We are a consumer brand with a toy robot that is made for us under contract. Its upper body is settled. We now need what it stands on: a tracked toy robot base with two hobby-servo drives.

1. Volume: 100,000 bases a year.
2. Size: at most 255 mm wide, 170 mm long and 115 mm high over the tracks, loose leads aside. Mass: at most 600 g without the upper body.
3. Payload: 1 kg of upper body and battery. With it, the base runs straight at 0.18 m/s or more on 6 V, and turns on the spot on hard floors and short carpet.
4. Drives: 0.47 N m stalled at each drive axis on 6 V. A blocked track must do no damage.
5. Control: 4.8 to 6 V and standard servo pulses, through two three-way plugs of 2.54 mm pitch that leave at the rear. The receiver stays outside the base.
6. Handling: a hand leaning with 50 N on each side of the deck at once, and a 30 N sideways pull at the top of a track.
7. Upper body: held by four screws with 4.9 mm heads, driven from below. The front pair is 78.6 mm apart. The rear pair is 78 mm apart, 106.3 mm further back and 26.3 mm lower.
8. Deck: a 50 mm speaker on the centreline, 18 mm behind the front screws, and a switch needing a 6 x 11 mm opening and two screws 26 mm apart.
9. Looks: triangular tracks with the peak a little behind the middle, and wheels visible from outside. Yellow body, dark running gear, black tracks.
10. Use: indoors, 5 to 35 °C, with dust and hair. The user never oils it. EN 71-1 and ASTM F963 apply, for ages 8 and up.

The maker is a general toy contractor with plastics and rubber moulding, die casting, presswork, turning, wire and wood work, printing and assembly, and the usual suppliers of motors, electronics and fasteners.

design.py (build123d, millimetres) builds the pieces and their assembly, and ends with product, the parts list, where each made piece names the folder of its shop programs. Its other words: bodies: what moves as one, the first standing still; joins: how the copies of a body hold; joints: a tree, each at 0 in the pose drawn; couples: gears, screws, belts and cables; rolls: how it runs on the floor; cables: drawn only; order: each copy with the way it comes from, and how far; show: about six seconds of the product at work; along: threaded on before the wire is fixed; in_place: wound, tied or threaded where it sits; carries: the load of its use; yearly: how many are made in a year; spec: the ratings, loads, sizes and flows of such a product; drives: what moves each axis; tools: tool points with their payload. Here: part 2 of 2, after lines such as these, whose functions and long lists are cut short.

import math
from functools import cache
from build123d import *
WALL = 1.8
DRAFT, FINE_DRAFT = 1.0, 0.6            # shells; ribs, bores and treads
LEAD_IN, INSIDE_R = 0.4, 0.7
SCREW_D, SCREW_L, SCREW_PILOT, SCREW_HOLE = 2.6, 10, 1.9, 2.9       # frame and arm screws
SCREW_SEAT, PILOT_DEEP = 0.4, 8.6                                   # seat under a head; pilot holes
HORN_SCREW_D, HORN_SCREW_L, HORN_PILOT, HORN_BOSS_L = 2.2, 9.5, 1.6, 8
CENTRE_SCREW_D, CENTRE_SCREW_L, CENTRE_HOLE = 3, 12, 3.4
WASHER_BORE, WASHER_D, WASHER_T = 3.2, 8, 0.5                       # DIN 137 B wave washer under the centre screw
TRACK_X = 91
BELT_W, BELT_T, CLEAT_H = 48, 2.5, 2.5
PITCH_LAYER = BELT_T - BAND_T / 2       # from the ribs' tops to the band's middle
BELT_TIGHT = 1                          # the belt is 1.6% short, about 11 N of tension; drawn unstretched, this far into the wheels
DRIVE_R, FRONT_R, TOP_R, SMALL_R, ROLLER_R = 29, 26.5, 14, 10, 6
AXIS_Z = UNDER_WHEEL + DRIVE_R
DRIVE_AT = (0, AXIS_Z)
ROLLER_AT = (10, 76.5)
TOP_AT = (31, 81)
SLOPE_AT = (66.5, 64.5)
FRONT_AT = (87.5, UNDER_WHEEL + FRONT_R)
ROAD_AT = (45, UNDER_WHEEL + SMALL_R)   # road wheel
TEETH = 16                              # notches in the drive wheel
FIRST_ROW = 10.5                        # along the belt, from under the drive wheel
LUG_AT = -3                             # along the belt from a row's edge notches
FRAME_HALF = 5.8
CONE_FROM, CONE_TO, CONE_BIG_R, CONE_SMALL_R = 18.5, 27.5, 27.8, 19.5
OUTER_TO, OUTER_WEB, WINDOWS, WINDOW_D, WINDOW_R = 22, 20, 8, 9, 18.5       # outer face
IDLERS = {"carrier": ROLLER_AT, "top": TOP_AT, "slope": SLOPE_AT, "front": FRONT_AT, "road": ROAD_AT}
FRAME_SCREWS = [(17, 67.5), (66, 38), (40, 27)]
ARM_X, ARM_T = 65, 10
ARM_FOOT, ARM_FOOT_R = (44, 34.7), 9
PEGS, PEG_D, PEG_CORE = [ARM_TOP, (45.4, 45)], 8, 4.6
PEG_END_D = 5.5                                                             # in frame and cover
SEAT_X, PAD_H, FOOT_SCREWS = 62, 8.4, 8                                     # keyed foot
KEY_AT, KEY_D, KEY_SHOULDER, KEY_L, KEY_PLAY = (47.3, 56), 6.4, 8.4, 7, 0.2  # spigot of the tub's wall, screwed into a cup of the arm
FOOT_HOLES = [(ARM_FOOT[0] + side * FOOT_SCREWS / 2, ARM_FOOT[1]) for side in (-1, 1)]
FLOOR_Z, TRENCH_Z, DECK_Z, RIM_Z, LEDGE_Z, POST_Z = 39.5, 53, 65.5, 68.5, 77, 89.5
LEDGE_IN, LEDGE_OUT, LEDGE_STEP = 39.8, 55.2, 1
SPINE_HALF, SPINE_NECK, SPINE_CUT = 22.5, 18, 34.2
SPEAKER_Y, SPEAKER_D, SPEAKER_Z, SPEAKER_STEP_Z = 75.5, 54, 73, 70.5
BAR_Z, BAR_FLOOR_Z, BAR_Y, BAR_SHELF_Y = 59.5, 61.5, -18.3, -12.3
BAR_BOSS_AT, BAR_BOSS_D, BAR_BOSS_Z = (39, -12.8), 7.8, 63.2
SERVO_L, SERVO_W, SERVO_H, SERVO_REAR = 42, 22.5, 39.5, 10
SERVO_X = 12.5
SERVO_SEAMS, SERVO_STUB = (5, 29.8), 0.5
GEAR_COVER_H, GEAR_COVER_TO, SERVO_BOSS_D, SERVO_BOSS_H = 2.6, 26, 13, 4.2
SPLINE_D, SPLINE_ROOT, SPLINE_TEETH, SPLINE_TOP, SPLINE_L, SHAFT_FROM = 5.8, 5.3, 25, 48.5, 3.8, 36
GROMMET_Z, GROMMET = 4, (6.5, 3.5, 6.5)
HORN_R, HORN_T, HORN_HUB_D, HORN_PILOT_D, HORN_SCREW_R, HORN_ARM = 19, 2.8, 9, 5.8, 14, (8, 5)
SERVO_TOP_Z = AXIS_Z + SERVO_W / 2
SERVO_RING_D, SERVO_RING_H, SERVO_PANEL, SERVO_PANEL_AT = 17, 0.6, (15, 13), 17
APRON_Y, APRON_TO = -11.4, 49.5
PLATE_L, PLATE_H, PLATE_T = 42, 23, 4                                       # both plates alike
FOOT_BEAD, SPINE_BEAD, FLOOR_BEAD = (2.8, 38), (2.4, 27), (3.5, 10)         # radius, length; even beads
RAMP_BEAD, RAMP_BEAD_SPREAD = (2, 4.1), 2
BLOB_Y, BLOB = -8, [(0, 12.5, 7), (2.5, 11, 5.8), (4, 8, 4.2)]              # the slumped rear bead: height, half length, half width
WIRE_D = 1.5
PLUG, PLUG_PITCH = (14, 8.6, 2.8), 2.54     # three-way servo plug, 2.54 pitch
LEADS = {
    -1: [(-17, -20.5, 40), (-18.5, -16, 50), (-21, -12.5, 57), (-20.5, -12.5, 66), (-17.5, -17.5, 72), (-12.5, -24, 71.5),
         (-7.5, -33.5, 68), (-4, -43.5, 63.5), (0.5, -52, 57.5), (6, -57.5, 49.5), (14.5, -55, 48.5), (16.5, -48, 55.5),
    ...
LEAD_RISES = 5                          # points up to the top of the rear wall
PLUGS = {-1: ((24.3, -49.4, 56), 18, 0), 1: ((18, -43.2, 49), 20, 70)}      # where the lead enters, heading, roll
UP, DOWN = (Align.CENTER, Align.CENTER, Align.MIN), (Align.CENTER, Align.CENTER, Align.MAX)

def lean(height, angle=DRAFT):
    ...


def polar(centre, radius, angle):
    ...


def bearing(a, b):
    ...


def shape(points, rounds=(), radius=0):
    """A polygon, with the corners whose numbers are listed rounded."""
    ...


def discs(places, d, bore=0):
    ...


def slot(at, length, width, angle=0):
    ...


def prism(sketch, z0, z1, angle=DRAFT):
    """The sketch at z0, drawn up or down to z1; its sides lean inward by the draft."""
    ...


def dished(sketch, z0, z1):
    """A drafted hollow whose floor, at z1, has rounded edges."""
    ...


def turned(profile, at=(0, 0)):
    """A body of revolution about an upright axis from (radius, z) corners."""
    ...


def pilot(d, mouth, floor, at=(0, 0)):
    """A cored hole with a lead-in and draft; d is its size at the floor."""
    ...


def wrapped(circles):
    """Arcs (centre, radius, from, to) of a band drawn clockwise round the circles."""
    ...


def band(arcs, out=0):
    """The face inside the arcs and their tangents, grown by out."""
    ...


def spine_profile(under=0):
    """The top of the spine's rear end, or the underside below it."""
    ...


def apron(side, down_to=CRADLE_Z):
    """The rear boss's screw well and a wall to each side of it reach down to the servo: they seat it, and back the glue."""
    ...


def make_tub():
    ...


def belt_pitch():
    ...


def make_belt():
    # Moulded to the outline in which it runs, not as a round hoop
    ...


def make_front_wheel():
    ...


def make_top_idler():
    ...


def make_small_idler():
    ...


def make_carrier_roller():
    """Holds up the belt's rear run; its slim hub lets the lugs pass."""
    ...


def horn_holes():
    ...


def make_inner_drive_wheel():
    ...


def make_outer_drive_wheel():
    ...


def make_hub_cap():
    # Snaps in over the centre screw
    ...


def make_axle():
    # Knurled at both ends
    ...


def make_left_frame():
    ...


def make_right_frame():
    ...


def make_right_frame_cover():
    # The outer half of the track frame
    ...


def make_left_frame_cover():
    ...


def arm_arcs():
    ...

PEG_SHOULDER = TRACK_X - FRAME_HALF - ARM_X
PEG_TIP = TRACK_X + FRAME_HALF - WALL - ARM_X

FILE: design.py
@cache
def make_right_arm():
    pad = SEAT_X - ARM_X
    with BuildPart() as arm:
        add(prism(band(arm_arcs()), ARM_T, 0))
        fillet(arm.edges().group_by(Axis.Z)[0], 0.6)
        add(dished(band(arm_arcs(), -WALL), ARM_T, WALL), mode=Mode.SUBTRACT)
        peg, spigot = PEG_D / 2, PEG_END_D / 2
        for at in PEGS:
            add(turned([(0, WALL), (peg + 0.2, WALL), (peg, PEG_SHOULDER), (spigot + lean(PEG_TIP - PEG_SHOULDER, FINE_DRAFT), PEG_SHOULDER),
                        (spigot, PEG_TIP - 0.3), (spigot - 0.3, PEG_TIP), (0, PEG_TIP)], at))
            add(pilot(SCREW_PILOT, PEG_TIP, PEG_SHOULDER - 2, at), mode=Mode.SUBTRACT)
        add(prism(discs(PEGS, PEG_CORE), 0, PEG_SHOULDER - WALL, FINE_DRAFT), mode=Mode.SUBTRACT)
        # Keyed foot, and the cup that is screwed onto the tub's spigot
        add(prism(slot(ARM_FOOT, FOOT_SCREWS + PAD_H, PAD_H), 0.7, pad))
        add(prism(slot(ARM_FOOT, FOOT_SCREWS + PAD_H - 2.8, PAD_H - 2.8), WALL + INSIDE_R, pad + WALL), mode=Mode.SUBTRACT)
        add(prism(discs(FOOT_HOLES, SCREW_HOLE), pad, 0, 0), mode=Mode.SUBTRACT)
        add(prism(discs([KEY_AT], KEY_D + 2 * WALL), WALL, KEY_L + WALL, FINE_DRAFT))
        add(pilot(KEY_D + KEY_PLAY, 0, KEY_L, KEY_AT), mode=Mode.SUBTRACT)
        add(prism(discs([KEY_AT], SCREW_HOLE), KEY_L, KEY_L + WALL, 0), mode=Mode.SUBTRACT)
    return arm.part


@cache
def make_left_arm():
    with BuildPart() as arm:
        add(make_right_arm().mirror(Plane.XY))
    return arm.part


@cache
def make_backing_plate():
    with BuildPart() as plate:
        Box(PLATE_T, PLATE_L, PLATE_H)
    return plate.part


# ---------------------------------------------------------------- bought parts
def spline(play=0):
    """The standard 25-tooth servo spline."""
    return shape([polar((0, 0), ((SPLINE_ROOT if k % 2 else SPLINE_D) + play) / 2, k * 180 / SPLINE_TEETH) for k in range(2 * SPLINE_TEETH)])


@cache
def make_servo():
    middle, half = SERVO_L / 2 - SERVO_REAR, SERVO_W / 2
    with BuildPart() as servo:
        with BuildSketch():
            with Locations((0, middle)):
                RectangleRounded(SERVO_W, SERVO_L, 1)
        extrude(amount=SERVO_H)
        chamfer(servo.edges().group_by(Axis.Z)[-1], 0.5)
        for z in SERVO_SEAMS:
            with BuildSketch(Plane.XY.offset(z)):
                with Locations((0, middle)):
                    Rectangle(SERVO_W + 1, SERVO_L + 1)
                    RectangleRounded(SERVO_W - 0.8, SERVO_L - 0.8, 0.6, mode=Mode.SUBTRACT)
            extrude(amount=0.5, mode=Mode.SUBTRACT)
        # Gear cover with its sunk panel, bearing boss, the stub of the cropped front lug and the lead's grommet
        cover = half - 1.2
        add(prism(shape([(-cover, 0.6 - SERVO_REAR), (cover, 0.6 - SERVO_REAR), (cover, GEAR_COVER_TO), (-cover, GEAR_COVER_TO)], [0, 1], cover - 0.5),
                  SERVO_H, SERVO_H + GEAR_COVER_H, 5))
        with Locations((0, SERVO_PANEL_AT, SERVO_H + GEAR_COVER_H)):
            Box(*SERVO_PANEL, 0.2, align=DOWN, mode=Mode.SUBTRACT)
        add(prism(discs([(0, 0)], SERVO_RING_D), SERVO_H, SERVO_H + GEAR_COVER_H + SERVO_RING_H, 5))
        add(prism(discs([(0, 0)], SERVO_BOSS_D), SERVO_H, SERVO_H + SERVO_BOSS_H, 5))
        with Locations((0, SERVO_L - SERVO_REAR, SERVO_SEAMS[1])):
            Box(SERVO_W - 2, 2 * SERVO_STUB, 2.5, align=DOWN)
        with Locations((0, -SERVO_REAR, GROMMET_Z)):
            Box(GROMMET[0], 2 * GROMMET[1], GROMMET[2])
        with Locations((0, 0, SHAFT_FROM)):
            Cylinder(SPLINE_D / 2 + 0.05, SERVO_H, align=UP, mode=Mode.SUBTRACT)
        # Heads of the four case screws, sunk in the base
        with Locations((0, middle)):
            with GridLocations(SERVO_W - 6, SERVO_L - 6, 2, 2):
                Cylinder(2, 1.8, align=UP, mode=Mode.SUBTRACT)
                with Locations((0, 0, 0.4)):
                    Cylinder(1.6, 1.4, align=UP)
    return servo.part


@cache
def make_servo_output():
    with BuildPart() as output:
        with Locations((0, 0, SHAFT_FROM)):
            Cylinder(SPLINE_D / 2, SPLINE_TOP - SPLINE_L - SHAFT_FROM, align=UP)
        add(prism(spline(), SPLINE_TOP - SPLINE_L, SPLINE_TOP, 0))
        add(turned([(SPLINE_D / 2 - LEAD_IN, SPLINE_TOP), (SPLINE_D / 2 + LEAD_IN, SPLINE_TOP), (SPLINE_D / 2 + LEAD_IN, SPLINE_TOP - 2 * LEAD_IN)]), mode=Mode.SUBTRACT)
        with Locations((0, 0, SPLINE_TOP)):
            Cylinder(CENTRE_SCREW_D / 2, 8, align=DOWN, mode=Mode.SUBTRACT)
    return output.part


HORN_FACE = TRACK_X - CONE_TO - SERVO_X


@cache
def make_horn():
    root, tip = HORN_ARM
    mouth = SPLINE_TOP - SPLINE_L + 0.1
    with BuildPart() as horn:
        arm = band(wrapped([((0, 0), root / 2), ((HORN_R - tip / 2, 0), tip / 2)]))
        add([prism(arm, HORN_FACE - HORN_T, HORN_FACE, 0)[0].moved(Rot(0, 0, 90 * k)) for k in range(4)])
        add(prism(discs([(0, 0)], HORN_HUB_D), mouth, HORN_FACE, 0))
        add(prism(discs([(0, 0)], HORN_PILOT_D), HORN_FACE, HORN_FACE + WALL, 0))
        add(prism(spline(0.02), mouth, SPLINE_TOP, 0), mode=Mode.SUBTRACT)
        add(turned([(0, mouth), (SPLINE_D / 2 + LEAD_IN, mouth), (SPLINE_D / 2 - LEAD_IN, mouth + 2 * LEAD_IN), (0, mouth + 2 * LEAD_IN)]), mode=Mode.SUBTRACT)
        add(prism(discs([(0, 0)], CENTRE_HOLE), mouth, HORN_FACE + WALL, 0), mode=Mode.SUBTRACT)
        add(prism(discs(horn_holes(), HORN_SCREW_D + 0.2), mouth, HORN_FACE, 0), mode=Mode.SUBTRACT)
    return horn.part


def pan_screw(d, length, head_d, head_h, tip, point):
    with BuildPart() as screw:
        add(turned([(0, -length), (tip / 2, -length), (d / 2, point - length), (d / 2, 0), (head_d / 2, 0), (head_d / 2, 0.55 * head_h), (0.32 * head_d, head_h), (0, head_h)]))
        with Locations((0, 0, head_h)):
            for turn in (0, 90):
                Box(0.5 * head_d, 0.13 * head_d, 0.5 * head_h, rotation=(0, 0, turn), align=DOWN, mode=Mode.SUBTRACT)
    return screw.part


def make_frame_screw():
    return pan_screw(SCREW_D, SCREW_L, 4.9, 2.1, 0.5, 2.1)


def make_horn_screw():
    return pan_screw(HORN_SCREW_D, HORN_SCREW_L, 4.2, 1.8, 0.4, 1.8)


def make_centre_screw():
    return pan_screw(CENTRE_SCREW_D, CENTRE_SCREW_L, 5.6, 2.4, 2.3, 0.4)


def make_wave_washer():
    with BuildPart() as washer:
        add(prism(discs([(0, 0)], WASHER_D, WASHER_BORE), 0, WASHER_T, 0))
    return washer.part


def bead(radius, length):
    """A fillet of hot glue along y, in the corner between x = 0 and z = 0."""
    with BuildPart() as glue:
        with BuildSketch():
            SlotOverall(length, 2 * radius, rotation=90)
            split(bisect_by=Plane.YZ)
        revolve(axis=Axis((0, 0, 0), (0, -1, 0)), revolution_arc=90)
    return glue.part


def make_servo_glue_bead():
    return bead(*FOOT_BEAD)


def make_spine_glue_bead():
    return bead(*SPINE_BEAD)


def make_floor_glue_bead():
    return bead(*FLOOR_BEAD)


def make_ramp_glue_bead():
    """The end of the spine's bead, which has run down the step and spread."""
    with BuildPart() as glue:
        add(bead(*RAMP_BEAD))
        scale(by=(RAMP_BEAD_SPREAD, 1, 1), about=(0, 0, 0))
    return glue.part


def make_rear_glue_bead():
    """A low fillet of hot glue that lies on a servo's top, slumped against the rear wall's apron."""
    with BuildPart() as blob:
        for height, a, b in BLOB:
            with BuildSketch(Plane.XY.offset(SERVO_TOP_Z + height)):
                with Locations((BAR_BOSS_AT[0], BLOB_Y)):
                    Ellipse(a, b)
        loft()
        split(bisect_by=Plane((0, APRON_Y, BAR_Z), z_dir=(0, 1, -lean(1, FINE_DRAFT))))
        add(apron(1, SERVO_TOP_Z - 1)[0], mode=Mode.SUBTRACT)
    return blob.part


def make_plug():
    length, width, thick = PLUG
    with BuildPart() as plug:
        with Locations((length / 2, 0, 0)):
            Box(*PLUG)
        chamfer(plug.edges().filter_by(Axis.X).group_by(Axis.Z)[0], 0.6)
        with Locations((length * 0.68, width / 2 + 0.4, thick / 2 - 0.4)):
            Box(length * 0.64, 0.8, 0.8)
        with Locations((length * 0.36, 0, thick / 2)):
            Box(0.3, width, 0.4, mode=Mode.SUBTRACT)
        with Locations(*((length, k * PLUG_PITCH, 0) for k in (-1, 0, 1))):
            Box(12, 1, 1, mode=Mode.SUBTRACT)
    return plug.part


# ---------------------------------------------------------------- places
SIDES = {-1: "left", 1: "right"}
# The drive wheels stand with their notches on the belt's lugs; the right one's inner half meets the other row
LUG_ANGLE = 270 - math.degrees((FIRST_ROW + LUG_AT + 5 * belt_pitch()) / (DRIVE_R - BELT_TIGHT + PITCH_LAYER)) - 2 * 360 / TEETH
TURN = {-1: LUG_ANGLE, 1: LUG_ANGLE - 180 / TEETH}
# Screws of one side, each with the x under its head and the way that the head faces: arm to tub, frame to cover, cover to arm
ARM_SCREWS = [*((SEAT_X + WALL, at, 1) for at in FOOT_HOLES), (ARM_X + KEY_L + WALL, KEY_AT, 1)]
SCREWS = [*ARM_SCREWS, *((TRACK_X - FRAME_HALF - SCREW_SEAT, at, -1) for at in FRAME_SCREWS), *((TRACK_X + FRAME_HALF, at, 1) for at in PEGS)]


def along_x(x, at, way, turn=0):
    """At x and (y, z), with the piece's z toward way * x and its x turned up from forward."""
    return Plane((x, *at), x_dir=(0, *polar((0, 0), 1, turn)), z_dir=(way, 0, 0)).location


def on_track(side):
    return Plane.YZ.offset(side * TRACK_X).location


def lead(side, wire):
    """The way of one wire of a servo's flat lead: -1 white, 0 red, 1 black."""
    entry, heading, roll = PLUGS[side]
    start = Vector(side * (SERVO_X + GROMMET_Z), -SERVO_REAR - GROMMET[1], AXIS_Z)
    points = [start, *map(Vector, LEADS[side]), Vector(entry)]
    ways = [Vector(0, -1, 0), *((b - a).normalized() for a, b in zip(points, points[2:])), Vector(*polar((0, 0), 1, heading))]
    through = []
    for k, (point, way) in enumerate(zip(points, ways)):
        flat = Vector(1, 0, 0) - way * way.X if k <= LEAD_RISES else Vector(0, 0, 1).cross(way)
        pitch = WIRE_D
        if k == len(points) - 1:
            flat, pitch = flat.rotate(Axis((0, 0, 0), way), roll), PLUG_PITCH
        through.append(["base", list(point + flat.normalized() * wire * pitch), list(way)])
    return through


if __name__ == "__main__":
    servo, output, horn, plate, plug, blob = make_servo(), make_servo_output(), make_horn(), make_backing_plate(), make_plug(), make_rear_glue_bead()
    screw, horn_screw, centre_screw, washer = make_frame_screw(), make_horn_screw(), make_centre_screw(), make_wave_washer()
    foot_bead, spine_bead, floor_bead, ramp_bead = make_servo_glue_bead(), make_spine_glue_bead(), make_floor_glue_bead(), make_ramp_glue_bead()
    horn_x, plate_y = SERVO_X + HORN_FACE, SPINE_CUT - PLATE_L / 2
    ramp_top, ramp_foot = spine_profile()[2:]
    ramp = Pos(0, *((a + b) / 2 for a, b in zip(ramp_top, ramp_foot))) * Rot(bearing(ramp_foot, ramp_top), 0, 0)
    assembly = Compound(children=[
        Location() * make_tub(),  # Tub-1
        *[Pos(s * (SPINE_NECK + PLATE_T / 2), plate_y, SERVO_TOP_Z + PLATE_H / 2) * plate for s in SIDES],  # Backing plate
        *[along_x(s * SERVO_X, DRIVE_AT, s, -90 * s) * servo for s in SIDES],  # Servo
        *[along_x(s * SERVO_X, DRIVE_AT, s, TURN[s]) * output for s in SIDES],  # Servo output
        *[along_x(s * SERVO_X, DRIVE_AT, s, TURN[s]) * horn for s in SIDES],  # Horn
        *[Pos(s * (SPINE_NECK + PLATE_T), plate_y - 1, SERVO_TOP_Z) * Rot(0, 0, 90 - 90 * s) * foot_bead for s in SIDES],  # Servo glue bead
        *[Pos(s * SPINE_NECK, plate_y + 5, DECK_Z) * Rot(0, 0, 90 + 90 * s) * spine_bead for s in SIDES],  # Spine glue bead
        *[Pos(s * SPINE_NECK, 0, 0) * ramp * Rot(0, 0, 90 + 90 * s) * ramp_bead for s in SIDES],  # Ramp glue bead
        *[Pos((s - 1) * BAR_BOSS_AT[0], 0, 0) * blob for s in SIDES],  # Rear glue bead
        Pos(SERVO_X + SERVO_H - 4.6, SERVO_L - SERVO_REAR, FLOOR_Z) * Rot(0, 0, 90) * floor_bead,  # Floor glue bead-1
        Plane.YZ.offset(-ARM_X).location * make_left_arm(),  # Left arm-1
        Plane.YZ.offset(ARM_X).location * make_right_arm(),  # Right arm-1
        on_track(-1) * make_left_frame(),  # Left frame-1
        on_track(1) * make_right_frame(),  # Right frame-1
        on_track(-1) * make_left_frame_cover(),  # Left frame cover-1
        on_track(1) * make_right_frame_cover(),  # Right frame cover-1
        *[on_track(s) * make_belt() for s in SIDES],  # Belt
        *[along_x(s * TRACK_X, DRIVE_AT, -s, TURN[s]) * make_inner_drive_wheel() for s in SIDES],  # Inner drive wheel
        *[along_x(s * TRACK_X, DRIVE_AT, s, TURN[s]) * make_outer_drive_wheel() for s in SIDES],  # Outer drive wheel
        *[along_x(s * (TRACK_X + OUTER_TO), DRIVE_AT, s, TURN[s]) * make_hub_cap() for s in SIDES],  # Hub cap
        *[along_x(s * TRACK_X, at, s) * make_axle() for s in SIDES for at in IDLERS.values()],  # Axle
        *[along_x(s * TRACK_X, ROLLER_AT, way) * make_carrier_roller() for s in SIDES for way in (-s, s)],  # Carrier roller
        *[along_x(s * TRACK_X, TOP_AT, way) * make_top_idler() for s in SIDES for way in (-s, s)],  # Top idler
        *[along_x(s * TRACK_X, FRONT_AT, way, 7) * make_front_wheel() for s in SIDES for way in (-s, s)],  # Front wheel
        *[along_x(s * TRACK_X, at, way) * make_small_idler() for s in SIDES for at in (SLOPE_AT, ROAD_AT) for way in (-s, s)],  # Small idler
        *[along_x(s * x, at, s * way) * screw for s in SIDES for x, at, way in SCREWS],  # Frame screw
        *[along_x(s * (horn_x - HORN_T), polar(DRIVE_AT, HORN_SCREW_R, TURN[s] + 90 * k), -s) * horn_screw for s in SIDES for k in range(4)],  # Horn screw
        *[along_x(s * (horn_x + 2 * WALL), DRIVE_AT, s) * washer for s in SIDES],  # Wave washer
        *[along_x(s * (horn_x + 2 * WALL + WASHER_T), DRIVE_AT, s) * centre_screw for s in SIDES],  # Centre screw
        *[Pos(*PLUGS[s][0]) * Rot(0, 0, PLUGS[s][1]) * Rot(PLUGS[s][2], 0, 0) * plug for s in SIDES],  # Plug
    ])


# ---------------------------------------------------------------- product
def copies(name, side, count=1):
    """The copies of a piece that has count of them on each side."""
    first = 1 + count * (side > 0)
    return [f"{name}-{k}" for k in range(first, first + count)]


def one(name, side):
    return copies(name, side)[0]


def idler_sets(side):
    """Each idler's axle, inner wheel and outer wheel."""
    small = copies("Small idler", side, 4)
    wheels = [copies("Carrier roller", side, 2), copies("Top idler", side, 2), small[:2], copies("Front wheel", side, 2), small[2:]]
    return {name: [axle, *pair] for name, axle, pair in zip(IDLERS, copies("Axle", side, len(IDLERS)), wheels)}


def track_steps(side):
    hand, out, back = SIDES[side].capitalize(), [side, 0, 0], [-side, 0, 0]
    sets, screws = idler_sets(side).values(), copies("Frame screw", side, len(SCREWS))
    return [
        {"put": [f"{hand} arm-1"], "from": out, "travel": 20},
        {"put": screws[:len(ARM_SCREWS)], "from": out, "travel": 40},
        # With the tub on its back, the servo drops into its cradle; the keel takes the push of the horn and of the centre screw
        {"put": [one("Servo", side), one("Servo output", side)], "from": [0, 0, -1], "travel": 30},
        {"group": f"{hand} hub", "steps": [
            {"put": [one("Inner drive wheel", side)]},
            {"put": [one("Horn", side)], "from": back, "travel": 15},
            {"put": copies("Horn screw", side, 4), "from": back, "travel": 20}]},
        {"group": f"{hand} track unit", "steps": [
            {"put": [f"{hand} frame cover-1"]},
            {"put": [f"{hand} frame-1"], "from": back, "travel": 20},
            # Axles and journal go in with silicone grease, and hold the bores of frame and cover in line while these are screwed together
            {"put": [s[0] for s in sets], "from": out, "travel": 45},
            {"put": [one("Outer drive wheel", side)], "from": out, "travel": 55},
            {"put": screws[len(ARM_SCREWS):-2], "from": back, "travel": 30},
            {"put": [s[1] for s in sets], "from": back, "travel": 25},
            {"put": [s[2] for s in sets], "from": out, "travel": 25},
            {"put": [f"@{hand} hub"], "from": back, "travel": 30}]},
        {"put": [f"@{hand} track unit"], "from": out, "travel": 50},
        {"put": screws[-2:], "from": out, "travel": 30},
        {"group": f"{hand} centre screw", "steps": [
            {"put": [one("Centre screw", side)]},
            {"put": [one("Wave washer", side)], "from": back, "travel": 15}]},
        {"put": [f"@{hand} centre screw"], "from": out, "travel": 65},
        {"put": [one("Hub cap", side)], "from": out, "travel": 18},
    ]


GREY = "#3b3d42 plastic"
SERVO = "standard continuous-rotation hobby servo 4.8-6 V, 0.47 N m, 70 rpm, two ball bearings, 25T spline, driver that cuts the motor's current for 5 s after 1 s above 0.6 A, supplied with its mounting lugs cropped"
GLUE = {"bought": "hot-melt glue, EVA resin", "material": "resin", "finish": "#cfd0cb plastic"}     # translucent EVA, bought as sticks
HALVES = ["Inner drive wheel", "Outer drive wheel"]
# The idlers and the journal of the drive wheel, which run against the ABS frame, are acetal
MOULDED = {"ABS": ["Left arm", "Right arm", "Left frame", "Right frame", "Left frame cover", "Right frame cover", "Inner drive wheel", "Hub cap"],
           "acetal (POM)": ["Outer drive wheel", "Front wheel", "Top idler", "Small idler", "Carrier roller"]}

product = {
    "name": "Tracked toy robot base with two servo drives",
    "yearly": 100000,

    "pieces": {
        "Tub": {"folder": "tub", "material": "ABS", "finish": "#e9c53c plastic"},
        "Belt": {"folder": "belt", "material": "TPE", "finish": "#2b2c30 rubber"},
        **{name: {"folder": name.lower().replace(" ", "_"), "material": material, "finish": GREY} for material, names in MOULDED.items() for name in names},
        "Axle": {"folder": "axle", "material": "cold-heading steel C10C", "finish": "zinc steel"},
        "Backing plate": {"folder": "backing_plate", "material": "MDF", "finish": "MDF"},
        # The servos' supplier crops their mounting lugs
        "Servo": {"bought": SERVO, "material": "ABS", "finish": "#232325 plastic", "grams": 42},
        "Servo output": {"bought": SERVO, "material": "brass", "finish": "brass", "grams": 2,
                         "threads": [{"male": False, "d": CENTRE_SCREW_D, "pitch": 0.5, "from": [0, 0, SPLINE_TOP], "to": [0, 0, SPLINE_TOP - 8]}]},
        "Horn": {"bought": "four-arm servo horn, 25T spline", "material": "PA6", "finish": "black plastic", "grams": 1.5},
        "Plug": {"bought": "three-way servo plug, 2.54 pitch, 3 A", "material": "PA6", "finish": "black plastic", "grams": 0.5},
        "Servo glue bead": {**GLUE, "grams": 0.2},
        "Spine glue bead": {**GLUE, "grams": 0.1},
        "Ramp glue bead": {**GLUE, "grams": 0.02},
        "Rear glue bead": {**GLUE, "grams": 0.6},
        "Floor glue bead": {**GLUE, "grams": 0.1},
        "Frame screw": {"bought": f"TAPPING {SCREW_D}x{SCREW_L}"},
        "Horn screw": {"bought": f"TAPPING {HORN_SCREW_D}x{HORN_SCREW_L}", "finish": "blackened steel"},
        "Centre screw": {"bought": f"ISO7045 M{CENTRE_SCREW_D}x{CENTRE_SCREW_L} with nylon locking patch"},
        "Wave washer": {"bought": f"wave washer DIN 137 B, {WASHER_BORE} x {WASHER_D} x {WASHER_T}", "material": "spring steel", "finish": "blackened steel", "grams": 0.17},
    },
    "bodies": {
        "base": ["Tub-1"],
        **{f"{hand} drive": [*(one(name, s) for name in ("Servo output", "Horn", "Inner drive wheel", "Outer drive wheel", "Hub cap", "Centre screw", "Wave washer")),
                             *copies("Horn screw", s, 4)] for s, hand in SIDES.items()},
        **{f"{hand} {name} idler": parts for s, hand in SIDES.items() for name, parts in idler_sets(s).items()},
    },
    "joins": [
        *([one(a, s), "Tub-1" if b == "Tub" else one(b, s), "glue"] for s in SIDES for a, b in (
            ("Backing plate", "Tub"), ("Servo", "Backing plate"), ("Servo glue bead", "Servo"), ("Servo glue bead", "Backing plate"),
            ("Spine glue bead", "Tub"), ("Spine glue bead", "Backing plate"), ("Ramp glue bead", "Tub"), ("Ramp glue bead", "Backing plate"),
            ("Rear glue bead", "Servo"), ("Rear glue bead", "Tub"))),
        ["Floor glue bead-1", "Tub-1", "glue"], ["Floor glue bead-1", "Servo-2", "glue"],
        *([one("Outer drive wheel", s), one("Inner drive wheel", s), "press"] for s in SIDES),
        *([one("Hub cap", s), one("Outer drive wheel", s), "snap"] for s in SIDES),
        *([axle, wheel, "press"] for s in SIDES for axle, *wheels in idler_sets(s).values() for wheel in wheels),
    ],
    "joints": [
        *({"name": f"{hand} drive", "type": "hinge", "on": "base", "moves": f"{hand} drive", "at": [s * TRACK_X, *DRIVE_AT], "axis": [-1, 0, 0]} for s, hand in SIDES.items()),
        *({"name": f"{hand} {name} idler", "type": "hinge", "on": "base", "moves": f"{hand} {name} idler", "at": [s * TRACK_X, *at], "axis": [-1, 0, 0]}
          for s, hand in SIDES.items() for name, at in IDLERS.items()),
    ],
    "couples": [{"follows": f"{hand} {name} idler", "drive": f"{hand} drive", "between": [parts[1 + k % 2], one(HALVES[k % 2], s)], "belt": one("Belt", s)}
                for s, hand in SIDES.items() for k, (name, parts) in enumerate(idler_sets(s).items())],
    # Peak and speed are the stall torque and the free speed on 6 V; rated is a third of stall, an estimate
    "drives": [{"joint": f"{hand} drive", "by": [one("Servo", s), one("Servo output", s)], "rated": 0.16, "peak": 0.47, "speed": 420} for s, hand in SIDES.items()],
    "rolls": {"along": [0, 1, 0], "wheels": [[f"{hand} drive", one("Inner drive wheel", s)] for s, hand in SIDES.items()]},
    "tools": [{"on": "Tub-1", "at": [0, 40, DECK_Z], "payload_kg": 1}],
    "carries": [{"on": ["Tub-1"], "newtons": 10}],
    # One rail: 4.8 to 6 V, about 1 A a servo at stall, from the receiver or controller that the two plugs go into.
    # Left servo: its own driver board, by the left lead from Plug-1. Right servo: likewise from Plug-2.
    # In each lead red is plus, black is ground and white carries the 1 to 2 ms pulse; without pulses the servo stops.
    # Each board cuts its motor's current for 5 s once it has stood above 0.6 A for 1 s, so that a track blocked at full speed does not overheat the servo.
    # No battery, board, brake, encoder, sensor or stop button is fitted outside the servos.
    "cables": [{"d": WIRE_D, "finish": finish, "through": lead(s, wire)}
               for s in SIDES for wire, finish in ((-1, "white plastic"), (0, "#d6382e plastic"), (1, "black plastic"))],
    "order": [
        {"put": ["Tub-1"]},
        *track_steps(-1),
        *track_steps(1),
        # Each belt is stretched on from the side, until its lugs drop between the wheels
        *({"put": [one("Belt", s)], "in_place": "wound"} for s in SIDES),
        # The belts have drawn the journals against their bores, and the servos have followed; glued so, their shafts carry none of the belts' tension
        *({"put": [one("Backing plate", s)], "from": [0, 0, 1], "travel": 30} for s in SIDES),
        # The glue is laid with a gun
        *({"put": [f"{name} glue bead-{k}" for k in (1, 2)], "in_place": "poured"} for name in ("Servo", "Spine", "Ramp", "Rear")),
        {"put": ["Floor glue bead-1"], "in_place": "poured"},
        # The plugs come crimped to the servos' leads, and hang from their knot
        {"put": ["Plug-1", "Plug-2"], "from": [1, 0, 0], "travel": 30},
    ],
    "show": [
        {"move": {"roll": 250}, "seconds": 2},
        {"move": {"roll": -100}, "seconds": 2.8},
        {"move": {"roll": 0}, "seconds": 1.2},
    ],
    "spec": {"grams": 500, "volts": 6, "size": [2 * TRACK_X + BELT_W, None, None],
             # Each servo at stall, and a hand leaning on each ledge
             "loads": [*({"joint": f"{hand} drive", "newton_metres": 0.47} for hand in SIDES.values()),
                       *({"on": "Tub-1", "newtons": 50, "way": [0, 0, -1], "at": [s * (LEDGE_IN + LEDGE_OUT) / 2, SPEAKER_Y, LEDGE_Z]} for s in SIDES)]},
}
